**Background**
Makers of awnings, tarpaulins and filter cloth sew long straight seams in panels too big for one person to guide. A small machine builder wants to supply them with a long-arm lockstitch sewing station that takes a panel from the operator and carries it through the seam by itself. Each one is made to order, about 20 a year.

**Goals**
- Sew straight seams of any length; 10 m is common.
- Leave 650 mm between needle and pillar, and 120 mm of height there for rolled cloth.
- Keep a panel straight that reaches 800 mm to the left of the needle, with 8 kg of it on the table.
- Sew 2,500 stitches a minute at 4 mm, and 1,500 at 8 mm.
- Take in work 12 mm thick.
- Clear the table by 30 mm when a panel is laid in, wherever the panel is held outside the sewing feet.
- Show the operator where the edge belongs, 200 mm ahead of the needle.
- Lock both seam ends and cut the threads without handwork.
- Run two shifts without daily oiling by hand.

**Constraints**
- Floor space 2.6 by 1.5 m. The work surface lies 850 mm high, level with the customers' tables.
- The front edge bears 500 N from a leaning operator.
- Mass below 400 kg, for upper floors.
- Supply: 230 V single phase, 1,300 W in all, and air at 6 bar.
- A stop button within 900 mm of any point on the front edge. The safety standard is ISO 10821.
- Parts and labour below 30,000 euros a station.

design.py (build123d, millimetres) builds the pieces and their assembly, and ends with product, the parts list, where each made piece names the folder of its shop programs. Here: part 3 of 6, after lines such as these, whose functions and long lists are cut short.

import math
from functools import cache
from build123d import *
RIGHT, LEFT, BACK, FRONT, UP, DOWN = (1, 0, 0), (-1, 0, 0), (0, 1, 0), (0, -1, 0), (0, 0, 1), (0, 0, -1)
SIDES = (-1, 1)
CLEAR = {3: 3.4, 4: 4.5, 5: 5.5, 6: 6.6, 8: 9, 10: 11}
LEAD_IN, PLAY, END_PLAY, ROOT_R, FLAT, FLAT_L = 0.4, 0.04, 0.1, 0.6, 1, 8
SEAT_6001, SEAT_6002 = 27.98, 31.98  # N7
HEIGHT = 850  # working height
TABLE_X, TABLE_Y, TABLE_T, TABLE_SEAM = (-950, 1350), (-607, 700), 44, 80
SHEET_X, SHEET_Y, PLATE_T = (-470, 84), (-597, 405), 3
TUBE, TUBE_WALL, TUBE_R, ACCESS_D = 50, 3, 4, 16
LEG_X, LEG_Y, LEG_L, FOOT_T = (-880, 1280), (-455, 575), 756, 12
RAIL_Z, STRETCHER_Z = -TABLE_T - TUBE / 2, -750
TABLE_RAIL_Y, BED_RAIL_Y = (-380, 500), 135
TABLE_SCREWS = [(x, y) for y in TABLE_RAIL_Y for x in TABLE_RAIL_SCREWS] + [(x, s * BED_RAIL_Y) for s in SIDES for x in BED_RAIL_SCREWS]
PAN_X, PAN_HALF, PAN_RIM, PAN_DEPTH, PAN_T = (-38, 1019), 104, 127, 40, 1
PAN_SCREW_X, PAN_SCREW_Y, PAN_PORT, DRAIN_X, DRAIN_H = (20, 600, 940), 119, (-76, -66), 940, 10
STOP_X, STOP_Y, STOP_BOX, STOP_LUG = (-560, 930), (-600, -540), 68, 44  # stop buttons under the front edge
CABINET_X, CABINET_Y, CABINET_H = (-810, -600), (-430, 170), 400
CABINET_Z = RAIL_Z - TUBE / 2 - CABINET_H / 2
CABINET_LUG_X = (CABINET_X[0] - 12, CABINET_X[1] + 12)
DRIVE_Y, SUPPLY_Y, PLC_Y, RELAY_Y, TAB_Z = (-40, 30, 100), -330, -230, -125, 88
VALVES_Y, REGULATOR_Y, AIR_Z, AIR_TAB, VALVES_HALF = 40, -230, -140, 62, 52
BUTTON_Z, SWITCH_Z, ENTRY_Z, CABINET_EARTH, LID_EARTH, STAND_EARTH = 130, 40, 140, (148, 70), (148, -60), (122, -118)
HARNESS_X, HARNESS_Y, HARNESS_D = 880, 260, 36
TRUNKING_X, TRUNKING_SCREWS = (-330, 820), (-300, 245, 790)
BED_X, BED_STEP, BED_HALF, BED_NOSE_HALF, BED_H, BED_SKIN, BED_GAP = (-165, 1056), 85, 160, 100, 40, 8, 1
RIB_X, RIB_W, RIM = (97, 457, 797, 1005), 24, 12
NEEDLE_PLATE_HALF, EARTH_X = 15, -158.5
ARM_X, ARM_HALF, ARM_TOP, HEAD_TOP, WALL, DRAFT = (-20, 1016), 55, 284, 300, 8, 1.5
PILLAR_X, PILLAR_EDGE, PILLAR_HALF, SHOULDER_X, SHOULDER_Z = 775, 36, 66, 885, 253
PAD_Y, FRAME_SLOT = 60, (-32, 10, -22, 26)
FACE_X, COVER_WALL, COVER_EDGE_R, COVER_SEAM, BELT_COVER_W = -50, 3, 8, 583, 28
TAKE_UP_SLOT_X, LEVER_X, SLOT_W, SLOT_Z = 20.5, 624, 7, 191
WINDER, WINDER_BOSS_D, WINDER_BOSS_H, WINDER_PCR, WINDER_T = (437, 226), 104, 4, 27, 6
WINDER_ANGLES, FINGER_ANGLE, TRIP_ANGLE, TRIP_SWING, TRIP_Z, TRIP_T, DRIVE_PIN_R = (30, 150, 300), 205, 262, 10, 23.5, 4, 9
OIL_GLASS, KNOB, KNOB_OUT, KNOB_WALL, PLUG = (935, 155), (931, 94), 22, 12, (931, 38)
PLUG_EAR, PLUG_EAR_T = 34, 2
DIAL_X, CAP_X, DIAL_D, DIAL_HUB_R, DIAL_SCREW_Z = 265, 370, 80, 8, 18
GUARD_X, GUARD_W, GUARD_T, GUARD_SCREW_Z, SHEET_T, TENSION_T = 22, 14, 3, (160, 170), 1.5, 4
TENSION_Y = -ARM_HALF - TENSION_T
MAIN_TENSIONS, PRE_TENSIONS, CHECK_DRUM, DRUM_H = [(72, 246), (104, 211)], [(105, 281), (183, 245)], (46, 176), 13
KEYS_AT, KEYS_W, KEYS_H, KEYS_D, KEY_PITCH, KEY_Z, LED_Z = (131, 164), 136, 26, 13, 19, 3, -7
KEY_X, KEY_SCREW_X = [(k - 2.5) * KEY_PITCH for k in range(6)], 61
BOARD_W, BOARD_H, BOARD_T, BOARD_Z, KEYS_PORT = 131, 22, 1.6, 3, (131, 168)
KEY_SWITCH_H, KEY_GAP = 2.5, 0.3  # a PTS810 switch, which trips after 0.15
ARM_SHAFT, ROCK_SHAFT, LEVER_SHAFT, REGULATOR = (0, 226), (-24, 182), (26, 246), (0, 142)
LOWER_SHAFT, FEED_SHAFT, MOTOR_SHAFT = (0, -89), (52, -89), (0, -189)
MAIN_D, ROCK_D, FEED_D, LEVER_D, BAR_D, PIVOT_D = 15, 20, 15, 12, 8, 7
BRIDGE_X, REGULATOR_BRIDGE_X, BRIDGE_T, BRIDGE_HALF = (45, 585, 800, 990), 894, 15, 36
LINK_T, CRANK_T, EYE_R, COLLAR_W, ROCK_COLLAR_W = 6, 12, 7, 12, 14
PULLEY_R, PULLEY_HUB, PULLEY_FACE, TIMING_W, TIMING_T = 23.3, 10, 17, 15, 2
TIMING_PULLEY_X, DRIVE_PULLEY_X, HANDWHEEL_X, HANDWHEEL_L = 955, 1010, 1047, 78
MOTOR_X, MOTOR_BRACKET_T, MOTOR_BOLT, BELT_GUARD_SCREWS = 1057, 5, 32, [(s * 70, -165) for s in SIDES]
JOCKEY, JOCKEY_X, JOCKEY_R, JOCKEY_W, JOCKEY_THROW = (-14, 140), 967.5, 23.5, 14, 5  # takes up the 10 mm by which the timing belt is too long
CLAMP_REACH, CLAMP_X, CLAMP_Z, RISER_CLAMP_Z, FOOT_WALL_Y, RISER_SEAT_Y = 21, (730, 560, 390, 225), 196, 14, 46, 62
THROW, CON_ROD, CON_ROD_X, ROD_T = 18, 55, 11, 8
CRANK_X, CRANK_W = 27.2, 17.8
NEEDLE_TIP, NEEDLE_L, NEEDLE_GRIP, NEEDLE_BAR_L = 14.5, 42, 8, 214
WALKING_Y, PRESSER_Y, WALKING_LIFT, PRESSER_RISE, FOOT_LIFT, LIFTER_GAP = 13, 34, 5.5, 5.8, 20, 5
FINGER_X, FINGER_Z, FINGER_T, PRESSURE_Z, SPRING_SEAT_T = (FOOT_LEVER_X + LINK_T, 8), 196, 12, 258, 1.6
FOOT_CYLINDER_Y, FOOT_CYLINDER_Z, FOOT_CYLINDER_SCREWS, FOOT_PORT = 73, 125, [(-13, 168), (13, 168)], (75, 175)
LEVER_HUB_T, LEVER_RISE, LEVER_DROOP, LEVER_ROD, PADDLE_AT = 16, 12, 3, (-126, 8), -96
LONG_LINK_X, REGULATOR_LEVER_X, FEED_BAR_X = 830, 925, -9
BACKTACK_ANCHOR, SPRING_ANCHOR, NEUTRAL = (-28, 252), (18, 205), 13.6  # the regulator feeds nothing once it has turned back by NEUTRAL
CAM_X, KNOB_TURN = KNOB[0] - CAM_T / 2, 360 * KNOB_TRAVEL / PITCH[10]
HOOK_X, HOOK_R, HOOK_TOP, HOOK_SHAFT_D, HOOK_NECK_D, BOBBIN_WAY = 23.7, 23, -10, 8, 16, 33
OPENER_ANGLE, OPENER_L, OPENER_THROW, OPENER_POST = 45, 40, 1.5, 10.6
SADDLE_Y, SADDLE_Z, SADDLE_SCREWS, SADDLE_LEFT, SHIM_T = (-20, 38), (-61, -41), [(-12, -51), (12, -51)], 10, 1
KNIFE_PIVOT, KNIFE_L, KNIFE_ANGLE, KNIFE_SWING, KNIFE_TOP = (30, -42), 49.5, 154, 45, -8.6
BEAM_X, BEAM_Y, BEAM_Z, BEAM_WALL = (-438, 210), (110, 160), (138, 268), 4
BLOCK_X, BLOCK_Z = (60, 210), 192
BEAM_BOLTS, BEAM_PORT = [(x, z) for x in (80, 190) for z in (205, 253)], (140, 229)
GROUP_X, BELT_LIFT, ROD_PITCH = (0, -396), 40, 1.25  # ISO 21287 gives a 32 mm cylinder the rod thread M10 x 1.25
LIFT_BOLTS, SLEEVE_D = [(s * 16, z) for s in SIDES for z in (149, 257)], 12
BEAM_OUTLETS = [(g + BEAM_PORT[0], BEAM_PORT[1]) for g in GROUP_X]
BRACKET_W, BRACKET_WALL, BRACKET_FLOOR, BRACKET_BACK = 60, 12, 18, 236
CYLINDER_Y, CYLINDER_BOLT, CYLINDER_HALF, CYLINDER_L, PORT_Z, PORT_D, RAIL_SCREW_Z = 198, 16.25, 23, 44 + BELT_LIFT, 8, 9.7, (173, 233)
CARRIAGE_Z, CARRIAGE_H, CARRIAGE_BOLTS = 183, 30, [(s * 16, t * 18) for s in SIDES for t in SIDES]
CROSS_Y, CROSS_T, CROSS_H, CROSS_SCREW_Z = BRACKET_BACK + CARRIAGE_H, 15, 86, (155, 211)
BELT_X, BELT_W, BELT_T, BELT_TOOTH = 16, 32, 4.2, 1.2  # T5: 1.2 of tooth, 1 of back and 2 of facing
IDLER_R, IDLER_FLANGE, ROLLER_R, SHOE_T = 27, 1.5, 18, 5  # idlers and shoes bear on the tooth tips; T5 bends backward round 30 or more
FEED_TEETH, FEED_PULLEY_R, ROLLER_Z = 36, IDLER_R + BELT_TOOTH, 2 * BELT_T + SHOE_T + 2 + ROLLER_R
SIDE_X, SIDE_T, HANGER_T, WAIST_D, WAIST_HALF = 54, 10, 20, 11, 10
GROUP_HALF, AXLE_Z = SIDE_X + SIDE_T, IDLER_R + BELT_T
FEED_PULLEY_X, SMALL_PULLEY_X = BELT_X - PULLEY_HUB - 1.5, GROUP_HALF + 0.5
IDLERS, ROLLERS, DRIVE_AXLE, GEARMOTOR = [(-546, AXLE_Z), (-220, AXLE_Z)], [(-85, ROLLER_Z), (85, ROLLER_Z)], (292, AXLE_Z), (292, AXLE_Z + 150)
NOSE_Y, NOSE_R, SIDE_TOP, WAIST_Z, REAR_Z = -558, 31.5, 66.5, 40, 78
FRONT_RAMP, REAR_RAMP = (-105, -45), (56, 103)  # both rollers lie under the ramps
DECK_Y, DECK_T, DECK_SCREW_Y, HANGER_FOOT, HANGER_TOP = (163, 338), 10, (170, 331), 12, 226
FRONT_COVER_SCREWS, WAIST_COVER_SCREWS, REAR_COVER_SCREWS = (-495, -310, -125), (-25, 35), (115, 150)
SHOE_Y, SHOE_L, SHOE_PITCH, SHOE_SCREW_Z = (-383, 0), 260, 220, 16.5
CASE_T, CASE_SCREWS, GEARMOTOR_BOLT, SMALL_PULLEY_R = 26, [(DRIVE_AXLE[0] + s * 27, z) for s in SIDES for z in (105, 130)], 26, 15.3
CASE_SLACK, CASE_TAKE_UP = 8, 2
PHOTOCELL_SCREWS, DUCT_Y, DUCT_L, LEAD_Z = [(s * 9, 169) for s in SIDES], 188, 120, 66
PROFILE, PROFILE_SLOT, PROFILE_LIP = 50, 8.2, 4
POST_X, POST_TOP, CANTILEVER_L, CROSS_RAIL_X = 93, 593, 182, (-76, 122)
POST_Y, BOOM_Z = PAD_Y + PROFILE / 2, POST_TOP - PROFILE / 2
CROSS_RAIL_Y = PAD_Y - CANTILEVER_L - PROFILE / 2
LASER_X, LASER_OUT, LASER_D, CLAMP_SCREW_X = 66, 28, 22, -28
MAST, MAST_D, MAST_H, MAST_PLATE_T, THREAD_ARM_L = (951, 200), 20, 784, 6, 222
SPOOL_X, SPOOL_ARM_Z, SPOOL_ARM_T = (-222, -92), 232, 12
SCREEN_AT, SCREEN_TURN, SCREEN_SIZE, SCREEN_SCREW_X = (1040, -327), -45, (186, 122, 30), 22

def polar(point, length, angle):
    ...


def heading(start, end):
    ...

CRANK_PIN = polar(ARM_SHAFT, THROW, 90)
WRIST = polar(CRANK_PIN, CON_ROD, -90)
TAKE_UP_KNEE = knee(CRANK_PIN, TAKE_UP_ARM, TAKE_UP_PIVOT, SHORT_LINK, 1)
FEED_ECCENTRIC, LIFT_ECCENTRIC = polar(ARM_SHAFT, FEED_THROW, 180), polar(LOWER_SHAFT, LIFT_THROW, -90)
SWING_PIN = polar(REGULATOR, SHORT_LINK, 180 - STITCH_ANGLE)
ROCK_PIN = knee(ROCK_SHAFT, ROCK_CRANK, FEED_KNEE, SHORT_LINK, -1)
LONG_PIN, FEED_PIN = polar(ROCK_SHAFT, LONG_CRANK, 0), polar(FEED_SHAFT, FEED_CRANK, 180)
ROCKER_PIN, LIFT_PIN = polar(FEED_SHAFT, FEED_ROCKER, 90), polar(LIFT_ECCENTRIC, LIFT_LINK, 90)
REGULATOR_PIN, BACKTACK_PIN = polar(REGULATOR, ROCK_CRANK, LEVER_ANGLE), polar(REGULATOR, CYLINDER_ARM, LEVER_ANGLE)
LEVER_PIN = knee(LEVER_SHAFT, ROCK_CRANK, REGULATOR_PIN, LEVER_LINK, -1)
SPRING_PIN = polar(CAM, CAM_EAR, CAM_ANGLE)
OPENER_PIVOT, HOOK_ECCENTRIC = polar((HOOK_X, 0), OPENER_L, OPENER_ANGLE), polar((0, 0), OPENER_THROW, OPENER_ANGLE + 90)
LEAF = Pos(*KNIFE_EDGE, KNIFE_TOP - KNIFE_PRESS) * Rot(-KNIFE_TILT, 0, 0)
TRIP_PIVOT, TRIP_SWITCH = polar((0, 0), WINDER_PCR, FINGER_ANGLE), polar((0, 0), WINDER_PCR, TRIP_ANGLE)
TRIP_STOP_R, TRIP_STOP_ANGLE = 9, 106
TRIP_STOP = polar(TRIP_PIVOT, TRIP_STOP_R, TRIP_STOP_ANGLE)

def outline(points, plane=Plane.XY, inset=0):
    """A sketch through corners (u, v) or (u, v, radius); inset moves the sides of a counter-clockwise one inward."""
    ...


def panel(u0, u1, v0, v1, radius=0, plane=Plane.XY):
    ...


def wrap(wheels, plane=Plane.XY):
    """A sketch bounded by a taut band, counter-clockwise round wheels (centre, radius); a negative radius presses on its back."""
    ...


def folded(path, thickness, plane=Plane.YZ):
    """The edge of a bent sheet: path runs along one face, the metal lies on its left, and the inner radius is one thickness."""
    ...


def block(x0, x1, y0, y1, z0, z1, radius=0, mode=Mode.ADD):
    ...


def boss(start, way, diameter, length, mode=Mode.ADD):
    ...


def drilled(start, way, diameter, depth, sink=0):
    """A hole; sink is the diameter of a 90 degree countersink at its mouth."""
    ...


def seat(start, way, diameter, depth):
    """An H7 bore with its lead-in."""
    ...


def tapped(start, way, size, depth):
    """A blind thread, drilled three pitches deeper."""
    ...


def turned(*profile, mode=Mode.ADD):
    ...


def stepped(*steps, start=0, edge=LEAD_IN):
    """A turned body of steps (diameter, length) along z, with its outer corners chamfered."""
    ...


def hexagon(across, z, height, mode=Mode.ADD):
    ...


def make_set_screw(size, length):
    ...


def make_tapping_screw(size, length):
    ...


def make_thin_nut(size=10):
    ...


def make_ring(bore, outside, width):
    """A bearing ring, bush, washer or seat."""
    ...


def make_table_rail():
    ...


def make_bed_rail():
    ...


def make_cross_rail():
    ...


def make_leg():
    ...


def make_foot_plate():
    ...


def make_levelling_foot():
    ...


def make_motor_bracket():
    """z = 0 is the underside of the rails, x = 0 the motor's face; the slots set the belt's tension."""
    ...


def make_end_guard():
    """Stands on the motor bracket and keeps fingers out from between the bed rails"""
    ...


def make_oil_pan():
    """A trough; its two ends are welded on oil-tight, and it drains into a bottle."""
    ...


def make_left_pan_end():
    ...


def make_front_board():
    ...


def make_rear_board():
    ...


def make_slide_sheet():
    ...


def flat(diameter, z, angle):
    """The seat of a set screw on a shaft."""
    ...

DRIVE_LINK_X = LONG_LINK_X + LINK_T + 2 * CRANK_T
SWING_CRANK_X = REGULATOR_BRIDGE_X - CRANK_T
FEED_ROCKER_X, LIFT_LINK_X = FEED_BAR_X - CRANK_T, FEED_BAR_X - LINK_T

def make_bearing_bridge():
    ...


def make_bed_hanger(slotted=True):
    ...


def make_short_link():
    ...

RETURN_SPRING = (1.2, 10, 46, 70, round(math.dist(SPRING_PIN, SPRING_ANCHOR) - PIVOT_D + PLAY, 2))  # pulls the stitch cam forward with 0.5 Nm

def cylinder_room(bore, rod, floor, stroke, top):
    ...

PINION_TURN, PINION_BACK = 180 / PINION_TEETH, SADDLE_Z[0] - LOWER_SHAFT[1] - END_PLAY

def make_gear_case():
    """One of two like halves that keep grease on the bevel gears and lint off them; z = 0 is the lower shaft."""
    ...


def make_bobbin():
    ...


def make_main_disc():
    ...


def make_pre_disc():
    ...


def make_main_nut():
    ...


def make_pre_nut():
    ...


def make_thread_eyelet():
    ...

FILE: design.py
def make_key_housing():
    """Six keys on spring tongues over the board's switches, each with a window for its lamp."""
    with BuildPart() as housing:
        block(-KEYS_W / 2, KEYS_W / 2, -KEYS_H / 2, KEYS_H / 2, 0, KEYS_D, 3)
        block(-BOARD_W / 2 - 0.3, BOARD_W / 2 + 0.3, -BOARD_H / 2 - 0.3, BOARD_H / 2 + 0.3, 0, BOARD_Z + BOARD_T, mode=Mode.SUBTRACT)
        block(4 - KEY_SCREW_X, KEY_SCREW_X - 4, 0.8 - BOARD_H / 2, BOARD_H / 2 - 0.8, 0, KEYS_D - 1.2, mode=Mode.SUBTRACT)
        for x in KEY_X:
            block(x - 7.5, x + 7, KEY_Z - 6, KEY_Z + 6, KEYS_D - 2, KEYS_D, mode=Mode.SUBTRACT)
            block(x - 8, x + 6.2, KEY_Z - 5.2, KEY_Z + 5.2, KEYS_D - 1.2, KEYS_D)
            block(x - 4, x + 6, KEY_Z - 5, KEY_Z + 5, KEYS_D, KEYS_D + 2, 1.5)
            boss((x, KEY_Z, KEYS_D), DOWN, 3, KEYS_D - BOARD_Z - BOARD_T - KEY_SWITCH_H - KEY_GAP)
            drilled((x, LED_Z, KEYS_D), DOWN, 3, 2)
        for s in SIDES:
            drilled((s * KEY_SCREW_X, 0, 0), UP, CLEAR[3], KEYS_D)
    return housing.part


def make_key_board():
    with BuildPart() as board:
        block(-BOARD_W / 2, BOARD_W / 2, -BOARD_H / 2, BOARD_H / 2, 0, BOARD_T)
        for s in SIDES:
            drilled((s * KEY_SCREW_X, 0, 0), UP, 3.2, BOARD_T)
    return board.part


def make_winder_flange():
    with BuildPart() as flange:
        stepped((29.9, 3), (66, WINDER_T), start=-3)
        drilled((0, 0, -3), UP, 8, WINDER_T + 3)
        for a in WINDER_ANGLES:
            drilled((*polar((0, 0), WINDER_PCR, a), 0), UP, CLEAR[4], WINDER_T)
        for place, d in ((TRIP_PIVOT, 4), (TRIP_STOP, 3), (TRIP_SWITCH, 4.1)):
            drilled((*place, 0), UP, d, WINDER_T)
        for s in SIDES:
            drilled((s * 8.5, 0, WINDER_T), DOWN, CLEAR[3], WINDER_T + 3, 6.72)
    return flange.part


def make_winder_motor():
    with BuildPart() as motor:
        stepped((25, 38), start=-38)
        drilled((0, 0, 0), DOWN, 4 + PLAY, 20)
        for s in SIDES:
            tapped((s * 8.5, 0, 0), DOWN, 3, 6)
    return motor.part


BOBBIN_GROOVE, SPINDLE_TIP = (4.3, 1.5), 7.5  # an O-ring, squeezed 15%, keeps the bobbin on the pin that turns it


def make_winder_spindle():
    with BuildPart() as spindle:
        stepped((14, 9), (42, 4), (5.9, 5), BOBBIN_GROOVE, (5.9, SPINDLE_TIP), edge=0.2)
        drilled((0, 0, 0), UP, 4, 10)
        drilled((0, 0, 4), LEFT, 3, 7)
        drilled((DRIVE_PIN_R, 0, 9), UP, 2, 4)
    return spindle.part


def make_winder_finger():
    """Pushed in by its tail, it starts the winder. The thread presses its tongue out from between the bobbin's flanges and over the switch, which stops it."""
    with BuildPart() as finger:
        extrude(outline([(-9, 14, 4), (-8, -16, 10), (38, -52, 2), (43, -46, 2), (8, -12.5, 1), (25, -12.5, 2), (25, -1.5, 3), (7, -1.5, 3), (4, 14, 4)]), TRIP_T)
        drilled((0, 0, 0), UP, PIVOT_D, TRIP_T)
        drilled((*polar((0, 0), TRIP_STOP_R, TRIP_STOP_ANGLE + TRIP_SWING / 2), 0), UP, 4.6, TRIP_T)
        drilled((33, -42.5, 0), UP, 3, TRIP_T)
    return finger.part


def make_finger_post():
    with BuildPart() as post:
        stepped((4, 5.5), (11, TRIP_Z - WINDER_T), start=-5.5)
        tapped((0, 0, TRIP_Z - WINDER_T), DOWN, 5, 8)
    return post.part


def make_oil_glass():
    with BuildPart() as glass:
        turned((0, -15), (19, -15), (19.9, -14), (19.9, 0), (26, 0), (26, 2), (23, 4), (18, 4), (17, 3), (8, 7), (0, 7))
    return glass.part


def make_knob_collar():
    """Glued to the pillar; the O-ring in its recess keeps the stitch screw where it is set."""
    with BuildPart() as collar:
        turned((5.2, 2.4), (6.7, 2.4), (6.7, 0), (26, 0), (26, 3), (19, 10), (5.2, 10))
    return collar.part


def make_o_ring(bore, cord):
    with BuildPart() as ring:
        Torus((bore + cord) / 2, cord / 2)
    return ring.part


def make_stitch_knob():
    with BuildPart() as knob:
        turned((0, 0), (17, 0), (18, 1), (18, 16), (15, 20), (0, 20))
        tapped((0, 0, 0), UP, 10, 12)
    return knob.part


def make_blank_plug():
    with BuildPart() as plug:
        turned((0, -8), (7.4, -8), (7.9, -7.5), (7.9, 0), (28, 0), (28, 4, 3), (0, 4))
        extrude(wrap([((0, 0), 8), ((-PLUG_EAR, 0), 4)]), PLUG_EAR_T)
        drilled((-PLUG_EAR, 0, 0), UP, CLEAR[3], PLUG_EAR_T)
    return plug.part


def make_top_cap():
    with BuildPart() as cap:
        turned((0, -4), (7.9, -4), (7.9, 20), (DIAL_D / 2 - 3, 20, 7), (DIAL_D / 2 - 3, 0), (DIAL_D / 2, 0), (DIAL_D / 2, 23, 10), (0, 23))
    return cap.part


def make_speed_dial():
    with BuildPart() as dial:
        turned((0, 25), (3.1, 25), (3.1, 10), (DIAL_HUB_R, 10), (DIAL_HUB_R, 35), (DIAL_D / 2 - 7, 35), (DIAL_D / 2 - 4, 1), (DIAL_D / 2 + 2, 1), (DIAL_D / 2 + 2, 8), (DIAL_D / 2, 10), (DIAL_D / 2 - 2, 38, 3), (0, 38))
        with Locations((0, 0, 26)), PolarLocations(DIAL_D / 2 + 2, 16):
            Cylinder(4.5, 28, mode=Mode.SUBTRACT)
        drilled((0, 0, DIAL_SCREW_Z), BACK, 4, 11)
        drilled((0, 11, DIAL_SCREW_Z), BACK, 5, DIAL_D)  # way in for insert and key
    return dial.part


def make_insert():
    with BuildPart() as insert:
        turned((1.5, 0), (1.5, -4), (2, -4), (2, 0))
    return insert.part


def make_dial_encoder():
    with BuildPart() as encoder:
        stepped((24, 14), (10, 11), start=-14)
        drilled((0, 0, 11), DOWN, 6 + PLAY, 18)
    return encoder.part


def make_lamp():
    with BuildPart() as lamp:
        block(-20, 20, -14, 14, 0, 7, 4)
    return lamp.part


# ---------------------------------------------------------------- beam and belt groups

def make_beam():
    (y0, y1), (z0, z1), end = BEAM_Y, BEAM_Z, Plane.YZ.offset(BEAM_X[0])
    with BuildPart() as beam:
        extrude(panel(y0, y1, z0, z1, 5, end), BEAM_X[1] - BEAM_X[0])
        extrude(panel(y0 + BEAM_WALL, y1 - BEAM_WALL, z0 + BEAM_WALL, z1 - BEAM_WALL, 1, end), BEAM_X[1] - BEAM_X[0], mode=Mode.SUBTRACT)
        for x, z in BEAM_BOLTS + [(g + x, z) for g in GROUP_X for x, z in LIFT_BOLTS]:
            drilled((x, y1, z), FRONT, CLEAR[8], y1 - y0)
        for x, z in BEAM_BOLTS:
            drilled((x, y1, z), FRONT, ACCESS_D, BEAM_WALL)
        for x, z in [(g + x, z) for g in GROUP_X for x, z in LIFT_BOLTS]:
            drilled((x, y0, z), BACK, SLEEVE_D + 0.1, BEAM_WALL)
        drilled((BEAM_PORT[0], y0, BEAM_PORT[1]), BACK, HARNESS_D, BEAM_WALL)
        for x, z in BEAM_OUTLETS:
            drilled((x, y1, z), FRONT, HARNESS_D, BEAM_WALL)
    return beam.part


def make_beam_sleeve():
    """Takes a bracket screw's pull to the beam's rear wall."""
    with BuildPart() as sleeve:
        stepped((SLEEVE_D, BEAM_Y[1] - BEAM_Y[0] - BEAM_WALL), edge=0.2)
        drilled((0, 0, 0), UP, 8.4, BEAM_Y[1] - BEAM_Y[0])
    return sleeve.part


def make_beam_cap():
    w, h = (BEAM_Y[1] - BEAM_Y[0]) / 2, (BEAM_Z[1] - BEAM_Z[0]) / 2
    with BuildPart() as cap:
        block(-w, w, -h, h, 0, 2, 5)
        inset = BEAM_WALL - 0.04  # tight in the tube
        block(inset - w, w - inset, inset - h, h - inset, -10, 0, 1)
        block(6 - w, w - 6, 6 - h, h - 6, -10, 0, 1, Mode.SUBTRACT)
    return cap.part


def make_beam_block():
    """Stands between the arm's rear pad and the beam, and carries the laser post"""
    with BuildPart() as spacer:
        block(*BLOCK_X, PAD_Y, BEAM_Y[0], BLOCK_Z, BEAM_Z[1])
        for (x, z), d in [(place, CLEAR[8]) for place in BEAM_BOLTS] + [(BEAM_PORT, HARNESS_D)]:
            drilled((x, PAD_Y, z), BACK, d, BEAM_Y[0] - PAD_Y)
        drilled((POST_X, POST_Y, BLOCK_Z), UP, CLEAR[8], BEAM_Z[1] - BLOCK_Z)
    return spacer.part

def make_lift_bracket():
    (z0, z1), y0, y1 = BEAM_Z, BEAM_Y[1], BRACKET_BACK
    floor = z0 + BRACKET_FLOOR
    with BuildPart() as bracket:
        block(-BRACKET_W / 2, BRACKET_W / 2, y0, y1, z0, z1)
        extrude(panel(y0 + BRACKET_WALL, y1 - BRACKET_WALL, floor, z1 + 10, 4.2, Plane.YZ), BRACKET_W, both=True, mode=Mode.SUBTRACT)
        drilled((0, CYLINDER_Y, z0), UP, 14, BRACKET_FLOOR)
        for x, y in square(CYLINDER_BOLT):
            drilled((x, CYLINDER_Y + y, z0), UP, CLEAR[6], BRACKET_FLOOR)
        for x, z in LIFT_BOLTS:
            (tapped if z < floor else drilled)((x, y0, z), BACK, 8, BRACKET_WALL)
        for z in RAIL_SCREW_Z:
            drilled((0, y1, z), FRONT, 5, BRACKET_WALL)
    return bracket.part


def square(half):
    return [(s * half, t * half) for s in SIDES for t in SIDES]


def make_lift_cylinder():
    """ISO 21287, bore 32; z = 0 is its rod end. Air only lifts: the group lies on the cloth by its weight, 60 N a belt."""
    with BuildPart() as barrel:
        block(-CYLINDER_HALF, CYLINDER_HALF, -CYLINDER_HALF, CYLINDER_HALF, -CYLINDER_L, 0, 4)
        chamfer(barrel.edges().group_by(Axis.Z)[-1], 1)
        cylinder_room(32, 12, -18 - 8 - BELT_LIFT, BELT_LIFT + 2, 0)
        for x, y in square(CYLINDER_BOLT):
            tapped((x, y, 0), DOWN, 6, 12)
        drilled((CYLINDER_HALF, 0, -PORT_Z), LEFT, PORT_D, 7)  # G1/8
        boss((CYLINDER_HALF, 0, PORT_Z - CYLINDER_L), RIGHT, 9, 15)  # silencer
    return barrel.part


def make_check_valve():
    """Keeps a lifted group up when air or power fails; only pilot air lets it down."""
    with BuildPart() as valve:
        stepped((PORT_D, 6), (14, 18), start=-6)
    return valve.part


LIFT_ROD = BEAM_Z[0] + BRACKET_FLOOR - REAR_Z


def make_lift_piston():
    with BuildPart() as piston:
        stepped((10, 19), (12, LIFT_ROD - 1), (32 - PLAY, 8), start=-LIFT_ROD)
    return piston.part


def rail_section(play=0):
    half = [(10, -2 * play), (10, 8), (7.5, 10.5), (7.5, 12), (10, 14.5), (10, 17.5)]
    return outline(half + [(-x, y) for x, y in half[::-1]], inset=-play)


def make_guide_rail():
    with BuildPart() as rail:
        extrude(rail_section(), BEAM_Z[1] - BEAM_Z[0])
        for z in RAIL_SCREW_Z:
            drilled((0, 0, z - BEAM_Z[0]), BACK, 6, 18)
            drilled((0, 9, z - BEAM_Z[0]), BACK, 9.5, 9)
    return rail.part


def make_guide_carriage():
    with BuildPart() as carriage:
        block(-22, 22, 4.6, CARRIAGE_H, -39, 39, 1)
        extrude(rail_section(0.02), 40, both=True, mode=Mode.SUBTRACT)
        for x, z in CARRIAGE_BOLTS:
            tapped((x, CARRIAGE_H, z), FRONT, 5, 7.5)
    return carriage.part


def make_cross_plate():
    half = GROUP_HALF - HANGER_T
    with BuildPart() as plate:
        block(-half, half, -CROSS_H / 2, CROSS_H / 2, 0, CROSS_T)
        for place in CARRIAGE_BOLTS:
            drilled((*place, 0), UP, CLEAR[5], CROSS_T)
        for s in SIDES:
            for z in CROSS_SCREW_Z:
                tapped((s * half, z - CARRIAGE_Z, CROSS_T / 2), (-s, 0, 0), 5, 13)
    return plate.part


def hanger():
    """The right one; x = 0 is its outer face."""
    (y0, y1), z0 = DECK_Y, REAR_Z + DECK_T
    z1 = z0 + HANGER_FOOT
    extrude(outline([(y0, z0), (y1, z0), (y1, z1), (y1 - 15.5, z1, 3.2), (y1 - 15.5, HANGER_TOP, 4), (y0 + 15.5, HANGER_TOP, 4), (y0 + 15.5, z1, 3.2), (y0, z1)], Plane.YZ), -HANGER_T)
    for y in DECK_SCREW_Y:
        drilled((-SIDE_T / 2, y, z0), UP, CLEAR[5], HANGER_FOOT)
    for z in CROSS_SCREW_Z:
        drilled((0, CROSS_Y + CROSS_T / 2, z), LEFT, CLEAR[5], HANGER_T)
        drilled((0, CROSS_Y + CROSS_T / 2, z), LEFT, 10, 6)


def make_right_hanger():
    with BuildPart() as plate:
        hanger()
        for y, z in CASE_SCREWS:
            tapped((0, y, z), LEFT, 4, 11)
    return plate.part


def make_left_hanger():
    with BuildPart() as plate:
        hanger()
        mirror(about=Plane.YZ, mode=Mode.REPLACE)
    return plate.part


def make_deck():
    with BuildPart() as deck:
        block(-GROUP_HALF, GROUP_HALF, *DECK_Y, 0, DECK_T, 1)
        drilled((0, CYLINDER_Y, 0), UP, 10, DECK_T)
        for s in SIDES:
            for y in DECK_SCREW_Y:
                drilled((s * (SIDE_X + SIDE_T / 2), y, 0), UP, CLEAR[5], DECK_T)
        for place in PHOTOCELL_SCREWS:
            drilled((*place, 0), UP, CLEAR[3], DECK_T)
    return deck.part


def mirrored(piece):
    with BuildPart() as other:
        add(piece)
        mirror(about=Plane.YZ, mode=Mode.REPLACE)
    return other.part


NOSE = (NOSE_Y, SIDE_TOP - NOSE_R)


@cache
def make_right_side_plate():
    """x = 0 is its inner face; the waist passes under the head."""
    sole = NOSE[1] - NOSE_R
    with BuildPart() as plate:
        extrude(outline([(NOSE_Y, sole), (DECK_Y[1], sole, 30), (DECK_Y[1], REAR_Z), (REAR_RAMP[1], REAR_Z, 2), (REAR_RAMP[0], WAIST_Z, 10),
                         (FRONT_RAMP[1], WAIST_Z, 10), (FRONT_RAMP[0], SIDE_TOP, 4), (NOSE_Y, SIDE_TOP)], Plane.YZ), SIDE_T)
        boss((0, *NOSE), RIGHT, 2 * NOSE_R, SIDE_T)
        with BuildSketch(Plane.YZ):
            with Locations(IDLERS[0]):
                SlotCenterToCenter(8, CLEAR[6])  # the nose axle slides here to tension the belt
        extrude(amount=SIDE_T, mode=Mode.SUBTRACT)
        drilled((0, *IDLERS[1]), RIGHT, CLEAR[6], SIDE_T)
        drilled((0, DUCT_Y, LEAD_Z), RIGHT, 10, SIDE_T)
        for place in ROLLERS:
            drilled((0, *place), RIGHT, CLEAR[5], SIDE_T)
        seat((0, *DRIVE_AXLE), RIGHT, SEAT_6001, 8)
        drilled((0, *DRIVE_AXLE), RIGHT, 22, SIDE_T)
        for y in SHOE_Y:
            for s in SIDES:
                tapped((0, y + s * SHOE_PITCH / 2, SHOE_SCREW_Z), RIGHT, 3, 6)
        for y in FRONT_COVER_SCREWS:
            tapped((SIDE_T / 2, y, SIDE_TOP), DOWN, 3, 8)
        for y in WAIST_COVER_SCREWS:
            tapped((SIDE_T / 2, y, WAIST_Z), DOWN, 3, 8)
        for y in REAR_COVER_SCREWS:
            tapped((SIDE_T / 2, y, REAR_Z), DOWN, 3, 8)
        for y in DECK_SCREW_Y:
            tapped((SIDE_T / 2, y, REAR_Z), DOWN, 5, 15)
    return plate.part


def make_left_side_plate():
    return mirrored(make_right_side_plate())


COVER_W, NOSE_WRAP, RAMP_COVER = GROUP_HALF - BELT_X, 145, 62
COVER_SCREW_X, WAIST_COVER_Y, WAIST_COVER_L = GROUP_HALF - SIDE_T / 2, sum(WAIST_COVER_SCREWS) / 2, 94
RAMP_ANGLE = heading((FRONT_RAMP[0], SIDE_TOP), (FRONT_RAMP[1], WAIST_Z))
NOSE_COVER_PATH = [(NOSE_Y, SIDE_TOP), (FRONT_RAMP[0], SIDE_TOP), polar((FRONT_RAMP[0], SIDE_TOP), RAMP_COVER, RAMP_ANGLE)]
REAR_COVER_PATH = [polar((REAR_RAMP[1], REAR_Z), 56, heading((REAR_RAMP[1], REAR_Z), (REAR_RAMP[0], WAIST_Z))), (REAR_RAMP[1], REAR_Z), (DECK_Y[0] - 1, REAR_Z)]


def make_nose_cover():
    """Lies across both belts of a pair; clear, so that the laser line stays in sight."""
    with BuildPart() as cover:
        extrude(folded(NOSE_COVER_PATH, COVER_WALL, Plane.YZ.offset(GROUP_HALF)), -2 * GROUP_HALF)
        revolve(cover.faces().sort_by(Axis.Y)[0], Axis((0, *NOSE), RIGHT), NOSE_WRAP)
        for s in SIDES:
            for y in FRONT_COVER_SCREWS:
                drilled((s * COVER_SCREW_X, y, SIDE_TOP), UP, CLEAR[3], COVER_WALL)
    return cover.part


def waist_cover(half, screw_x):
    block(-half, half, -WAIST_COVER_L / 2, WAIST_COVER_L / 2, 0, SHEET_T)
    for x in screw_x:
        for y in WAIST_COVER_SCREWS:
            drilled((x, y - WAIST_COVER_Y, 0), UP, CLEAR[3], SHEET_T)


@cache
def make_waist_cover():
    """One for each inner belt, so that the feet have room between them."""
    with BuildPart() as cover:
        waist_cover(COVER_W / 2, [COVER_W / 2 - SIDE_T / 2])
    return cover.part


def make_outer_waist_cover():
    with BuildPart() as cover:
        waist_cover(GROUP_HALF, [s * COVER_SCREW_X for s in SIDES])
    return cover.part


def make_rear_cover():
    with BuildPart() as cover:
        extrude(folded(REAR_COVER_PATH, SHEET_T, Plane.YZ.offset(GROUP_HALF)), -2 * GROUP_HALF)
        for s in SIDES:
            for y in REAR_COVER_SCREWS:
                drilled((s * COVER_SCREW_X, y, REAR_Z), UP, CLEAR[3], SHEET_T)
    return cover.part


def make_idler():
    flange, rim = (2 * IDLER_R + 4, IDLER_FLANGE), IDLER_FLANGE + 0.5
    with BuildPart() as idler:
        stepped(flange, (2 * IDLER_R, BELT_W + 1), flange, start=-rim, edge=0.1)
        drilled((0, 0, 0), UP, 25, BELT_W)
        seat((0, 0, -rim), UP, SEAT_6001, 8 + rim)
        seat((0, 0, BELT_W + rim), DOWN, SEAT_6001, 8 + rim)
    return idler.part


def make_idler_axle():
    journal = (12, SIDE_X - BELT_X)
    with BuildPart() as axle:
        stepped(journal, (17, 2 * BELT_X), journal, start=-SIDE_X)
        turned((WAIST_D / 2, -WAIST_HALF), (9, -WAIST_HALF), (9, WAIST_HALF), (WAIST_D / 2, WAIST_HALF), mode=Mode.SUBTRACT)
        for s in SIDES:
            tapped((0, 0, s * SIDE_X), (0, 0, -s), 6, 12)
    return axle.part


def make_axle_spacer():
    """It has end play, so that the side plate lands on the axle and no screw pulls through the balls."""
    with BuildPart() as spacer:
        stepped((17, SIDE_X - BELT_X - BELT_W - 0.4))
        drilled((0, 0, 0), UP, 12.1, SIDE_X)
    return spacer.part


def make_drive_shaft():
    with BuildPart() as axle:
        stepped((12, 8), (MAIN_D, 2 * SIDE_X), (12, 29), start=-SIDE_X - 8)
        for s in SIDES:
            flat(MAIN_D, s * (FEED_PULLEY_X + PULLEY_HUB / 2), 0)
        flat(12, SMALL_PULLEY_X + PULLEY_HUB / 2, 0)
    return axle.part


ROLLER_L = SIDE_X - BELT_X


def make_roller():
    with BuildPart() as roller:
        stepped((20, 5.4), (2 * ROLLER_R, ROLLER_L - 5.8), start=0.2)
        drilled((0, 0, 0), UP, 10, ROLLER_L)
    return roller.part


def make_roller_stud():
    with BuildPart() as stud:
        stepped((9.9, ROLLER_L), (14, 2))
        tapped((0, 0, 0), UP, 5, 12)
    return stud.part


def make_pressure_shoe():
    """Holds the belt's lower run on the cloth; x = 0 lies on the side plate."""
    with BuildPart() as shoe:
        extrude(panel(-SHOE_L / 2, SHOE_L / 2, BELT_T, BELT_T + SHOE_T, 2, Plane.YZ), ROLLER_L)
        extrude(panel(-SHOE_L / 2, SHOE_L / 2, BELT_T, SHOE_SCREW_Z + 4, 2, Plane.YZ), 5)
        for s in SIDES:
            drilled((5, s * SHOE_PITCH / 2, SHOE_SCREW_Z), LEFT, CLEAR[3], 5, 6.72)
    return shoe.part


def make_feed_belt():
    def band(out):
        return wrap([(IDLERS[0], IDLER_R + out), (DRIVE_AXLE, IDLER_R + out), *((r, out - BELT_T - ROLLER_R) for r in ROLLERS[::-1]), (IDLERS[1], IDLER_R + out)], Plane.YZ)

    with BuildPart() as belt:
        extrude(band(BELT_T), BELT_W / 2, both=True)
        extrude(band(0), BELT_W / 2, both=True, mode=Mode.SUBTRACT)
        drilled((-BELT_W / 2, *DRIVE_AXLE), RIGHT, 2 * FEED_PULLEY_R, BELT_W)  # here the teeth lie in the pulley
    return belt.part


def make_drive_case():
    """Guards the drive belt and carries the gearmotor. Let down in its slots it slackens the belt enough to pass the flanges; drawn up it tensions it."""
    y, z0, z1 = DRIVE_AXLE[0], DRIVE_AXLE[1], GEARMOTOR[1]
    with BuildPart() as case:
        block(y - 32, y + 32, z0 - 26, z1 + 32, 0, CASE_T, 6)
        for half, low, high in ((21, z0, z1), (23, z0, z0 + CASE_SLACK), (23, z1, z1)):  # wider round the pulleys' flanges
            block(y - half, y + half, low - half, high + half, 0, CASE_T - 3, 16, Mode.SUBTRACT)
        seat((*GEARMOTOR, CASE_T), DOWN, 40, 3)  # the gearbox's pilot
        for u, v in square(GEARMOTOR_BOLT):
            tapped((y + u, z1 + v, CASE_T), DOWN, 5, 12)
        for u, v in CASE_SCREWS:
            extrude(wrap([((u, v + step), CLEAR[4] / 2) for step in (-CASE_TAKE_UP, CASE_SLACK)]), CASE_T, mode=Mode.SUBTRACT)
        drilled((y, z1 + 32, CASE_T / 2), FRONT, 4, 11)  # earth
    return case.part


def servo_body(size, start, length):
    """A motor from z = start back, with its encoder cap and its one plug for power and feedback."""
    block(-size / 2, size / 2, -size / 2, size / 2, start, start + length, size / 6)
    boss((0, 0, start + length), UP, size - 8, 24)
    boss((0, 0, start + length - 14), RIGHT, 18, size / 2 + 16)


def make_gearmotor():
    with BuildPart() as motor:
        block(-32, 32, -32, 32, 0, 6, 6)
        stepped((40 - PLAY, 2), (56, 60), start=-2)
        servo_body(50, 60, 90)
        drilled((0, 0, -2), UP, 12 + PLAY, 32)
        for place in square(GEARMOTOR_BOLT):
            drilled((*place, 0), UP, CLEAR[5], 6)
    return motor.part


def make_sewing_motor():
    with BuildPart() as motor:
        servo_body(80, 0, 125)
        boss((0, 0, 0), DOWN, 50, 3)
        drilled((0, 0, -3), UP, MAIN_D + PLAY, 43)
        for place in square(MOTOR_BOLT):
            tapped((*place, 0), UP, 6, 13)
    return motor.part


def make_photocell():
    with BuildPart() as cell:
        block(-15, 15, 125, 175, -32, 0, 2)
        for place in PHOTOCELL_SCREWS:
            tapped((*place, 0), DOWN, 3, 8)
    return cell.part


def make_cable_duct():
    with BuildPart() as duct:
        block(-5, 5, -5, 5, 0, DUCT_L, 1)
        block(-4, 4, -4, 4, 0, DUCT_L, mode=Mode.SUBTRACT)
    return duct.part


# ---------------------------------------------------------------- laser post, thread stand, touchscreen, controls

def profile_section():
    """50 x 50 profile with 8 mm slots and a core for M8."""
    half, lip, slot = PROFILE / 2, PROFILE / 2 - PROFILE_LIP, PROFILE_SLOT / 2
    side = [(half + 1, slot), (lip, slot, 0.5), (lip, 12, 0.5), (lip - 5, 12, 0.5), (9, 5, 0.5)]
    groove = outline(side + [(p[0], -p[1], *p[2:]) for p in side[::-1]])
    with BuildSketch() as section:
        RectangleRounded(PROFILE, PROFILE, 3)
        with PolarLocations(0, 4):
            add(groove, mode=Mode.SUBTRACT)
        with GridLocations(37, 37, 2, 2):
            RectangleRounded(7, 7, 1, mode=Mode.SUBTRACT)
        Circle(3.4, mode=Mode.SUBTRACT)
    return section.sketch


def make_post():
    with BuildPart() as post:
        extrude(profile_section(), POST_TOP - BEAM_Z[1])
        drilled((0, 0, 0), UP, 8, 22)
        drilled((0, -PROFILE / 2, BOOM_Z - BEAM_Z[1]), BACK, 6, PROFILE)  # way in for the key
    return post.part


def make_cantilever():
    with BuildPart() as boom:
        extrude(profile_section(), CANTILEVER_L)
        drilled((0, 0, 0), UP, 8, 22)
        drilled((0, 0, CANTILEVER_L), DOWN, 8, 22)
    return boom.part


def make_laser_rail():
    with BuildPart() as rail:
        extrude(profile_section(), CROSS_RAIL_X[1] - CROSS_RAIL_X[0])
        drilled((-PROFILE / 2, 0, POST_X - CROSS_RAIL_X[0]), RIGHT, 6, PROFILE)  # way in for the key
    return rail.part


def make_profile_cap():
    with BuildPart() as cap:
        block(-PROFILE / 2, PROFILE / 2, -PROFILE / 2, PROFILE / 2, 0, 3, 3)
        boss((0, 0, 0), DOWN, 6.9, 8)
    return cap.part


def make_slot_nut():
    with BuildPart() as nut:
        block(-10, 10, -8, 8, -5, 0, 1)
        block(-10, 10, -3.9, 3.9, 0, 3)
        drilled((0, 0, 3), DOWN, 6, 8)
    return nut.part


def make_laser_clamp():
    with BuildPart() as clamp:
        extrude(outline([(-38, LASER_OUT), (-38, LASER_OUT - 9, 2), (-17, LASER_OUT - 9, 5.2), (-17, -17, 14), (17, -17, 14), (17, LASER_OUT)]), 14, both=True)
        seat((0, 0, 14), DOWN, LASER_D, 28)
        drilled((CLAMP_SCREW_X, LASER_OUT, 0), FRONT, CLEAR[6], 9)
        drilled((0, 0, 0), FRONT, 6, 17)
    return clamp.part


def make_laser():
    with BuildPart() as laser:
        stepped((LASER_D, 82), (16, 36), (10, 4), start=-62, edge=1.5)
        drilled((0, 0, -62), UP, 12, 2)
        boss((0, 0, 50), LEFT, 8, 13)
    return laser.part


def make_mast():
    with BuildPart() as mast:
        boss((0, 0, MAST_PLATE_T), UP, MAST_D, MAST_H - MAST_PLATE_T)
        tapped((0, 0, MAST_PLATE_T), UP, 10, 20)
        tapped((0, 0, MAST_H), DOWN, 6, 14)
    return mast.part


def make_mast_plate():
    """Spreads the mast's load on the plywood"""
    return make_ring(CLEAR[10], 60, MAST_PLATE_T)


THREAD_ARM_PATH = [(-13, -18), (-13, 0), (11, 0)]


def make_thread_arm():
    with BuildPart() as arm:
        extrude(folded(THREAD_ARM_PATH, SHEET_T, Plane.YZ.offset(12)), -THREAD_ARM_L - 20)
        drilled((0, 0, 0), UP, CLEAR[6], SHEET_T)
        for x in SPOOL_X:
            for step in (0, 25, 50):
                drilled((x + step, -13, -12), FRONT, 5, SHEET_T)
    return arm.part


def make_spool_arm():
    with BuildPart() as arm:
        extrude(wrap([((0, 0), 18), ((SPOOL_X[0], 0), 9)]), SPOOL_ARM_T)
        seat((0, 0, SPOOL_ARM_T), DOWN, MAST_D, SPOOL_ARM_T)
        drilled((0, 0, SPOOL_ARM_T / 2), RIGHT, 6, 18)
        for x in SPOOL_X:
            drilled((x, 0, 0), UP, 8, SPOOL_ARM_T)
    return arm.part


def make_spool_plate():
    return make_ring(CLEAR[8], 80, SHEET_T)


def make_thread_cone():
    with BuildPart() as cone:
        turned((4.2, 0), (32, 0), (32, 6), (23, 142, 8), (13, 142), (12, 148), (4.2, 148))
    return cone.part


def make_touchscreen():
    w, h, t = SCREEN_SIZE
    with BuildPart() as screen:
        extrude(panel(-w / 2, w / 2, 0, h, 6, Plane.XZ), t / 2, both=True)
        chamfer(screen.edges().group_by(Axis.Y)[0], 2)
        extrude(panel(-64, 64, 30, h - 5, 3, Plane.XZ.offset(t / 2)), 1.5)
        extrude(panel(-58, 58, 36, h - 11, 0, Plane.XZ.offset(t / 2)), 1.5, mode=Mode.SUBTRACT)
        drilled((0, -t / 2, 20), BACK, 7, 1)
        for s in SIDES:
            tapped((s * SCREEN_SCREW_X, 0, 0), UP, 4, 10)
    return screen.part


def make_screen_glass():
    with BuildPart() as glass:
        extrude(panel(-58, 58, 36, SCREEN_SIZE[1] - 11, 0, Plane.XZ.offset(SCREEN_SIZE[2] / 2)), 1)
    return glass.part


def make_screen_foot():
    with BuildPart() as foot:
        block(-32, 32, -18, 46, 0, 8, 5)
        for s in SIDES:
            drilled((s * SCREEN_SCREW_X, 0, 0), UP, CLEAR[4], 8, 8.96)
            drilled((s * SCREEN_SCREW_X, 36, 0), UP, CLEAR[4], 8)
    return foot.part


DEVICE_SCREWS = [(y, s * TAB_Z) for y in (*DRIVE_Y, SUPPLY_Y, PLC_Y, RELAY_Y) for s in SIDES]
AIR_SCREWS = [(y + s * AIR_TAB, AIR_Z) for y in (VALVES_Y, REGULATOR_Y) for s in SIDES]
CABINET_LUGS = [(x, y) for x in CABINET_LUG_X for y in (TABLE_RAIL_Y[0], BED_RAIL_Y)]
LID_SCREWS = [(y - s * 9, t * (CABINET_H / 2 - 9)) for y, s in zip(CABINET_Y, SIDES) for t in SIDES]
CABINET_MID, CABINET_BACK = sum(CABINET_X) / 2, CABINET_X[1] - 4


def make_cabinet():
    """Stock steel enclosure with its mounting plate, open to the left; z = 0 is its middle."""
    (x0, x1), (y0, y1), top = CABINET_X, CABINET_Y, CABINET_H / 2
    with BuildPart() as cabinet:
        block(x0, x1, y0, y1, -top, top)
        block(x0, CABINET_BACK, y0 + 1.5, y1 - 1.5, 1.5 - top, top - 1.5, mode=Mode.SUBTRACT)
        for x, y in CABINET_LUGS:
            block(x - 13, x + 13, y - 15, y + 15, top - PLATE_T, top)
            drilled((x, y, top), DOWN, CLEAR[5], 3)
        for y, z in LID_SCREWS:
            block(x0, x0 + 6, y - 8, y + 8, z - 8, z + 8)
            drilled((x0, y, z), RIGHT, 5, 6)
        for y, z in [*DEVICE_SCREWS, *AIR_SCREWS, CABINET_EARTH]:
            drilled((x1, y, z), LEFT, 4, 4)
        for z in (BUTTON_Z, SWITCH_Z):
            drilled((CABINET_MID, y0, z), BACK, 22, 2)
        drilled((CABINET_MID, y1, ENTRY_Z), FRONT, 50, 2)
        drilled((CABINET_MID, y1, -ENTRY_Z), FRONT, 13, 2)
    return cabinet.part


def make_cabinet_lid():
    with BuildPart() as lid:
        block(-SHEET_T, 0, *CABINET_Y, -CABINET_H / 2, CABINET_H / 2 - PLATE_T - 0.5)
        for place in LID_SCREWS:
            drilled((0, *place), LEFT, CLEAR[5], SHEET_T)
        boss((0, *LID_EARTH), RIGHT, 6, 12)  # earth stud
    return lid.part


def make_trunking():
    half = TUBE / 2
    with BuildPart() as trunking:
        block(*TRUNKING_X, -half, half, -half, half)
        block(*TRUNKING_X, SHEET_T - half, half - SHEET_T, SHEET_T - half, half - SHEET_T, mode=Mode.SUBTRACT)
        block(*TRUNKING_X, -7, 7, -half, 0, mode=Mode.SUBTRACT)
        for x in TRUNKING_SCREWS:
            drilled((x, 0, 0), UP, CLEAR[4], half)
    return trunking.part


@cache
def make_device(width, height, depth):
    """A drive, supply or controller, with its two mounting tabs and a terminal strip."""
    with BuildPart() as device:
        block(-9, 9, -TAB_Z - 7, TAB_Z + 7, 0, 4, 2)
        block(-width / 2, width / 2, -height / 2, height / 2, 0, depth, 2)
        block(-8, 8, 10 - height / 2, height / 2 - 10, depth, depth + 10)
        for s in SIDES:
            drilled((0, s * TAB_Z, 0), UP, CLEAR[4], 4)
    return device.part


def air_base():
    block(-AIR_TAB - 8, AIR_TAB + 8, -20, 20, 0, 4, 3)
    for s in SIDES:
        drilled((s * AIR_TAB, 0, 0), UP, CLEAR[4], 4)


def make_valve_block():
    with BuildPart() as valves:
        air_base()
        block(-VALVES_HALF, VALVES_HALF, -30, 30, 0, 18)
        for k in range(-2, 3):
            block(20 * k - 9, 20 * k + 9, -40, 30, 18, 42, 2)
    return valves.part


def make_filter_regulator():
    with BuildPart() as unit:
        air_base()
        block(-22, 22, -20, 20, 0, 44, 4)
        boss((0, -90, 24), BACK, 34, 150)
        boss((0, 0, 44), UP, 38, 14)
        block(20, 54, -18, 18, 4, 40, 3)  # dump valve
        block(27, 49, 16, 48, 10, 34, 2)
    return unit.part


def make_stop_box():
    """z = 0 is its button's axis."""
    half, (front, back), middle = STOP_BOX / 2, STOP_Y, sum(STOP_Y) / 2
    with BuildPart() as box:
        block(-half, half, front, back, -half, half, 4)
        block(-STOP_LUG - 7, STOP_LUG + 7, middle - 10, middle + 10, half - PLATE_T, half, 4)
        block(3 - half, half - 3, front + 5, back - 3, 3 - half, half - 3, mode=Mode.SUBTRACT)
        drilled((0, front, 0), BACK, 22, 5)
        drilled((0, back, 0), FRONT, 6, 3)
        for s in SIDES:
            drilled((s * STOP_LUG, middle, half), DOWN, CLEAR[4], PLATE_T)
    return box.part


@cache
def make_panel_button(head, height):
    with BuildPart() as button:
        stepped((22, 44), (30, 6), (18, 8), (head, height), start=-44, edge=1)
    return button.part


@cache
def make_button_nut():
    with BuildPart() as nut:
        hexagon(27, 0, 5)
        drilled((0, 0, 0), UP, 22, 5)
    return nut.part


@cache
def make_grommet(outside, wall):
    with BuildPart() as grommet:
        stepped((outside + 1.6, 2), (outside, wall), (outside + 8, 2), start=-wall - 2)
        drilled((0, 0, 2), DOWN, outside - 4, wall + 4)
    return grommet.part


def make_earth_lug():
    with BuildPart() as lug:
        extrude(wrap([((0, 0), 4), ((0, 12), 2)]), 1)
        drilled((0, 0, 0), UP, 4.3, 1)
    return lug.part


def make_pedal():
    with BuildPart() as pedal:
        extrude(outline([(-110, 0), (110, 0), (110, 58, 6), (-110, 19, 6)], Plane.YZ), 130, both=True)
    return pedal.part


# ---------------------------------------------------------------- assembly

def spot(x, y, z):
    return [x, y, z + HEIGHT]


def at(x, y, z, way=UP, turn=0):
    """A place measured from the needle hole; the piece's z points along way."""
    return Location(Plane(spot(x, y, z), x_dir=BACK if way[0] else RIGHT, z_dir=way)) * Rot(0, 0, turn)


def across(x, centre, toward=None):
    """For a piece on an axis along x; its own x points from centre to toward."""
    return at(x, *centre, RIGHT, heading(centre, toward) if toward else 0)


def grub(size, length, shaft_d, z, way=LEFT, y=0):
    """A set screw in a hub's coordinates, its tip on the shaft."""
    return Location(Plane(Vector(0, y, z) + Vector(way) * (shaft_d / 2 + length), z_dir=way)) * make_set_screw(size, length)


def on_flat(size, length, shaft_d, z, way=LEFT):
    return grub(size, length, shaft_d - 2 * FLAT, z, way)


if __name__ == "__main__":
    table, flip = at(0, 0, 0), Rot(180, 0, 0)
    rails_under = RAIL_Z - TUBE / 2
    legs = [(x, y) for x in LEG_X for y in LEG_Y]
    hanger_x = [x - BRIDGE_T / 2 for x in RIB_X]
    arms = [(g, s) for g in GROUP_X for s in SIDES]
    idler_bearings = [at(g + s * x, *p, (s, 0, 0)) for g, s in arms for p in IDLERS for x in (BELT_X, BELT_X + BELT_W - 8)]
    drive_bearings = [at(g + s * SIDE_X, *DRIVE_AXLE, (s, 0, 0)) for g, s in arms]
    main_bearings = [across(x, ARM_SHAFT) for x in BRIDGE_X] + [across(x, LOWER_SHAFT) for x in hanger_x]
    rock_bushes, feed_bushes = [across(x, ROCK_SHAFT) for x in BRIDGE_X[:3]], [across(x, FEED_SHAFT) for x in hanger_x[:3]]
    bushes = [*(across(x, LEVER_SHAFT) for x in (*BRIDGE_X[1:3], REGULATOR_BRIDGE_X)), across(REGULATOR_BRIDGE_X, REGULATOR)]
    main_collars = [at(BRIDGE_X[0] + 15, *ARM_SHAFT, RIGHT), at(hanger_x[0] - 6, *LOWER_SHAFT, LEFT), at(hanger_x[0] + 15, *LOWER_SHAFT, RIGHT)]
    rock_collars, lever_collars, feed_collars = ([at(x + step, *c, RIGHT, turn) for step in (-width, BRIDGE_T + END_PLAY)] for x, c, width, turn in (
        (BRIDGE_X[0], ROCK_SHAFT, ROCK_COLLAR_W, 90), (BRIDGE_X[1], LEVER_SHAFT, COLLAR_W, -90), (hanger_x[0], FEED_SHAFT, COLLAR_W, 90)))
    lever_collars.append(at(REGULATOR_BRIDGE_X + BRIDGE_T + END_PLAY, *REGULATOR, RIGHT, 180))
    cranks = [across(DRIVE_LINK_X - CRANK_T, ROCK_SHAFT, ROCK_PIN), across(LONG_LINK_X + LINK_T, ROCK_SHAFT, LONG_PIN),
              across(REGULATOR_LEVER_X, LEVER_SHAFT, LEVER_PIN), across(SWING_CRANK_X, REGULATOR, SWING_PIN),
              across(LONG_LINK_X - CRANK_T, FEED_SHAFT, FEED_PIN), across(FEED_ROCKER_X, FEED_SHAFT, ROCKER_PIN)]
    lever_hub, regulator_lever = at(LEVER_X - LEVER_HUB_T / 2, *LEVER_SHAFT, RIGHT, LEVER_DROOP), across(REGULATOR_LEVER_X, REGULATOR)
    pulleys = [across(TIMING_PULLEY_X, ARM_SHAFT), at(DRIVE_PULLEY_X, *ARM_SHAFT, RIGHT, -90), at(DRIVE_PULLEY_X + 39, *MOTOR_SHAFT, LEFT, -90)]
    clutch = across(TIMING_PULLEY_X, LOWER_SHAFT)
    needle_crank, needle_frame = across(CRANK_X, ARM_SHAFT), across(0, (0, 0))
    handwheel, grip = at(HANDWHEEL_X, *ARM_SHAFT, RIGHT, 180), at(HANDWHEEL_X + HANDWHEEL_L, *ARM_SHAFT, RIGHT, 180)
    feed_eccentric, lift_eccentric = across(DRIVE_LINK_X + LINK_T, ARM_SHAFT, FEED_ECCENTRIC), across(LIFT_LINK_X, LOWER_SHAFT, LIFT_ECCENTRIC)
    gear, pinion = across(HOOK_X, LOWER_SHAFT), at(HOOK_X, *LOWER_SHAFT, UP, PINION_TURN)
    opener, leaf = at(*OPENER_PIVOT, SADDLE_Z[1], UP, OPENER_ANGLE + 180), table * LEAF
    needle_bar, needle_clamp = at(0, 0, NEEDLE_TIP + NEEDLE_L - NEEDLE_GRIP), across(0, WRIST, CRANK_PIN) * Rot(0, 0, -90)
    lever_rod = lever_hub * Location(Plane((0, LEVER_RISE, LEVER_HUB_T / 2), x_dir=UP, z_dir=RIGHT))
    finger, foot_cylinder = at(0, PRESSER_Y, FINGER_Z), at(0, FOOT_CYLINDER_Y, FOOT_CYLINDER_Z)
    knife, actuator = at(*KNIFE_PIVOT, KNIFE_TOP, UP, KNIFE_ANGLE), at(*KNIFE_PIVOT, SADDLE_Z[1])
    backtack_way, backtack_x = (0, *polar((0, 0), 1, heading(BACKTACK_ANCHOR, BACKTACK_PIN))), REGULATOR_LEVER_X - 8
    take_up_x = CON_ROD_X + ROD_T
    take_up, jockey = across(take_up_x, CRANK_PIN, TAKE_UP_KNEE), across(JOCKEY_X, JOCKEY)
    spring_x, spring_way = (REGULATOR_BRIDGE_X + BRIDGE_T + CAM_X) / 2, heading(SPRING_PIN, SPRING_ANCHOR)
    spring_ends = [polar(SPRING_PIN, (PIVOT_D - PLAY) / 2 + run, spring_way) for run in (0, RETURN_SPRING[-1])]
    clamps = [*(at(x, ARM_HALF - WALL, CLAMP_Z, FRONT) for x in CLAMP_X), at(HARNESS_X, FOOT_WALL_Y, RISER_CLAMP_Z, FRONT, 90)]
    drain, air_unit, stop_z = at(DRAIN_X, 0, rails_under - PAN_DEPTH, DOWN), at(CABINET_X[1], REGULATOR_Y, CABINET_Z + AIR_Z, RIGHT), -TABLE_T - STOP_BOX / 2
    mains, pres, (drum,) = ([at(x, TENSION_Y, z, FRONT) for x, z in places] for places in (MAIN_TENSIONS, PRE_TENSIONS, [CHECK_DRUM]))
    keys, winder = at(KEYS_AT[0], TENSION_Y, KEYS_AT[1], FRONT), at(WINDER[0], -ARM_HALF - WINDER_BOSS_H, WINDER[1], FRONT)
    winder_finger, spindle = winder * Pos(*TRIP_PIVOT, TRIP_Z), winder * Pos(0, 0, WINDER_T + 1)

    knob = at(KNOB[0], -PILLAR_HALF, KNOB[1], FRONT)
    feed_pulleys = [at(g + s * FEED_PULLEY_X, *DRIVE_AXLE, (s, 0, 0), 180) for g, s in arms]
    small_pulleys = [at(g + SMALL_PULLEY_X, *c, RIGHT, 180) for g in GROUP_X for c in (DRIVE_AXLE, GEARMOTOR)]
    lift_floor, deck_top, edge_x = BEAM_Z[0] + BRACKET_FLOOR, REAR_Z + DECK_T, SIDE_X + SIDE_T / 2
    rail_front = CROSS_RAIL_Y - PROFILE / 2
    laser, spools = at(LASER_X, rail_front - LASER_OUT, BOOM_Z), at(*MAST, SPOOL_ARM_Z)
    screen = at(*SCREEN_AT, 0, UP, SCREEN_TURN)
    earths = [at(EARTH_X, 0, -BED_H, DOWN), at(MOTOR_X, *STAND_EARTH, RIGHT, -90), at(CABINET_BACK, CABINET_EARTH[0], CABINET_Z + CABINET_EARTH[1], LEFT, 180),
              *(at(g + GROUP_HALF + CASE_T / 2, GEARMOTOR[0], GEARMOTOR[1] + 32, UP, 180) for g in GROUP_X)]

    table_rail, bed_rail, cross_rail, leg, foot_plate, levelling_foot = make_table_rail(), make_bed_rail(), make_cross_rail(), make_leg(), make_foot_plate(), make_levelling_foot()
    bridge, bed_hanger, gear_case, short_link, bobbin = make_bearing_bridge(), make_bed_hanger(), make_gear_case(), make_short_link(), make_bobbin()
    main_disc, pre_disc, main_nut, pre_nut, eyelet = make_main_disc(), make_pre_disc(), make_main_nut(), make_pre_nut(), make_thread_eyelet()
    idler, idler_axle, axle_spacer, roller, roller_stud = make_idler(), make_idler_axle(), make_axle_spacer(), make_roller(), make_roller_stud()
    shoe, feed_belt, duct, profile_cap, beam_sleeve = make_pressure_shoe(), make_feed_belt(), make_cable_duct(), make_profile_cap(), make_beam_sleeve()

    def both_groups(piece, x=0, y=0, z=0, way=UP, turn=0):
        return [at(g + x, y, z, way, turn) * piece for g in GROUP_X]

    assembly = Compound(children=[
        *[at(0, y, RAIL_Z) * table_rail for y in TABLE_RAIL_Y],  # Table rail
        at(0, LEG_Y[1], STRETCHER_Z) * table_rail,  # Table rail-3
        *[at(0, s * BED_RAIL_Y, RAIL_Z) * bed_rail for s in SIDES],  # Bed rail
        *[at(x, sum(LEG_Y) / 2, z, UP, 90) * cross_rail for x in LEG_X for z in (RAIL_Z, STRETCHER_Z)],  # Cross rail
        *[at(x, y, -TABLE_T) * Rot(0, 90, 0) * leg for x, y in legs],  # Leg
        *[at(x, y, -TABLE_T - LEG_L - FOOT_T) * foot_plate for x, y in legs],  # Foot plate
        *[at(x, y, -HEIGHT) * levelling_foot for x, y in legs],  # Levelling foot
        *[at(x, y, -TABLE_T - LEG_L - FOOT_T, DOWN) * make_thin_nut(12) for x, y in legs],  # Foot nut
        *[at(x, y, rails_under) * make_ring(5, 7, 11) for x, y in CABINET_LUGS],  # Rivet nut
        at(MOTOR_X, 0, rails_under) * make_motor_bracket(),  # Motor bracket-1
        at(MOTOR_X + 10, 0, rails_under) * Plane.YZ.location * make_end_guard(),  # End guard-1
        table * make_front_board(),  # Front board-1
        table * make_rear_board(),  # Rear board-1
        *[at(x, y, -TABLE_T - TUBE_WALL, DOWN) * make_tapping_screw(6.3, 32) for x, y in TABLE_SCREWS],  # Table screw
        table * make_slide_sheet(),  # Slide sheet-1
        at(0, 0, rails_under) * make_oil_pan(),  # Oil pan-1
        across(PAN_X[0], (0, rails_under)) * make_left_pan_end(),  # Left pan end-1
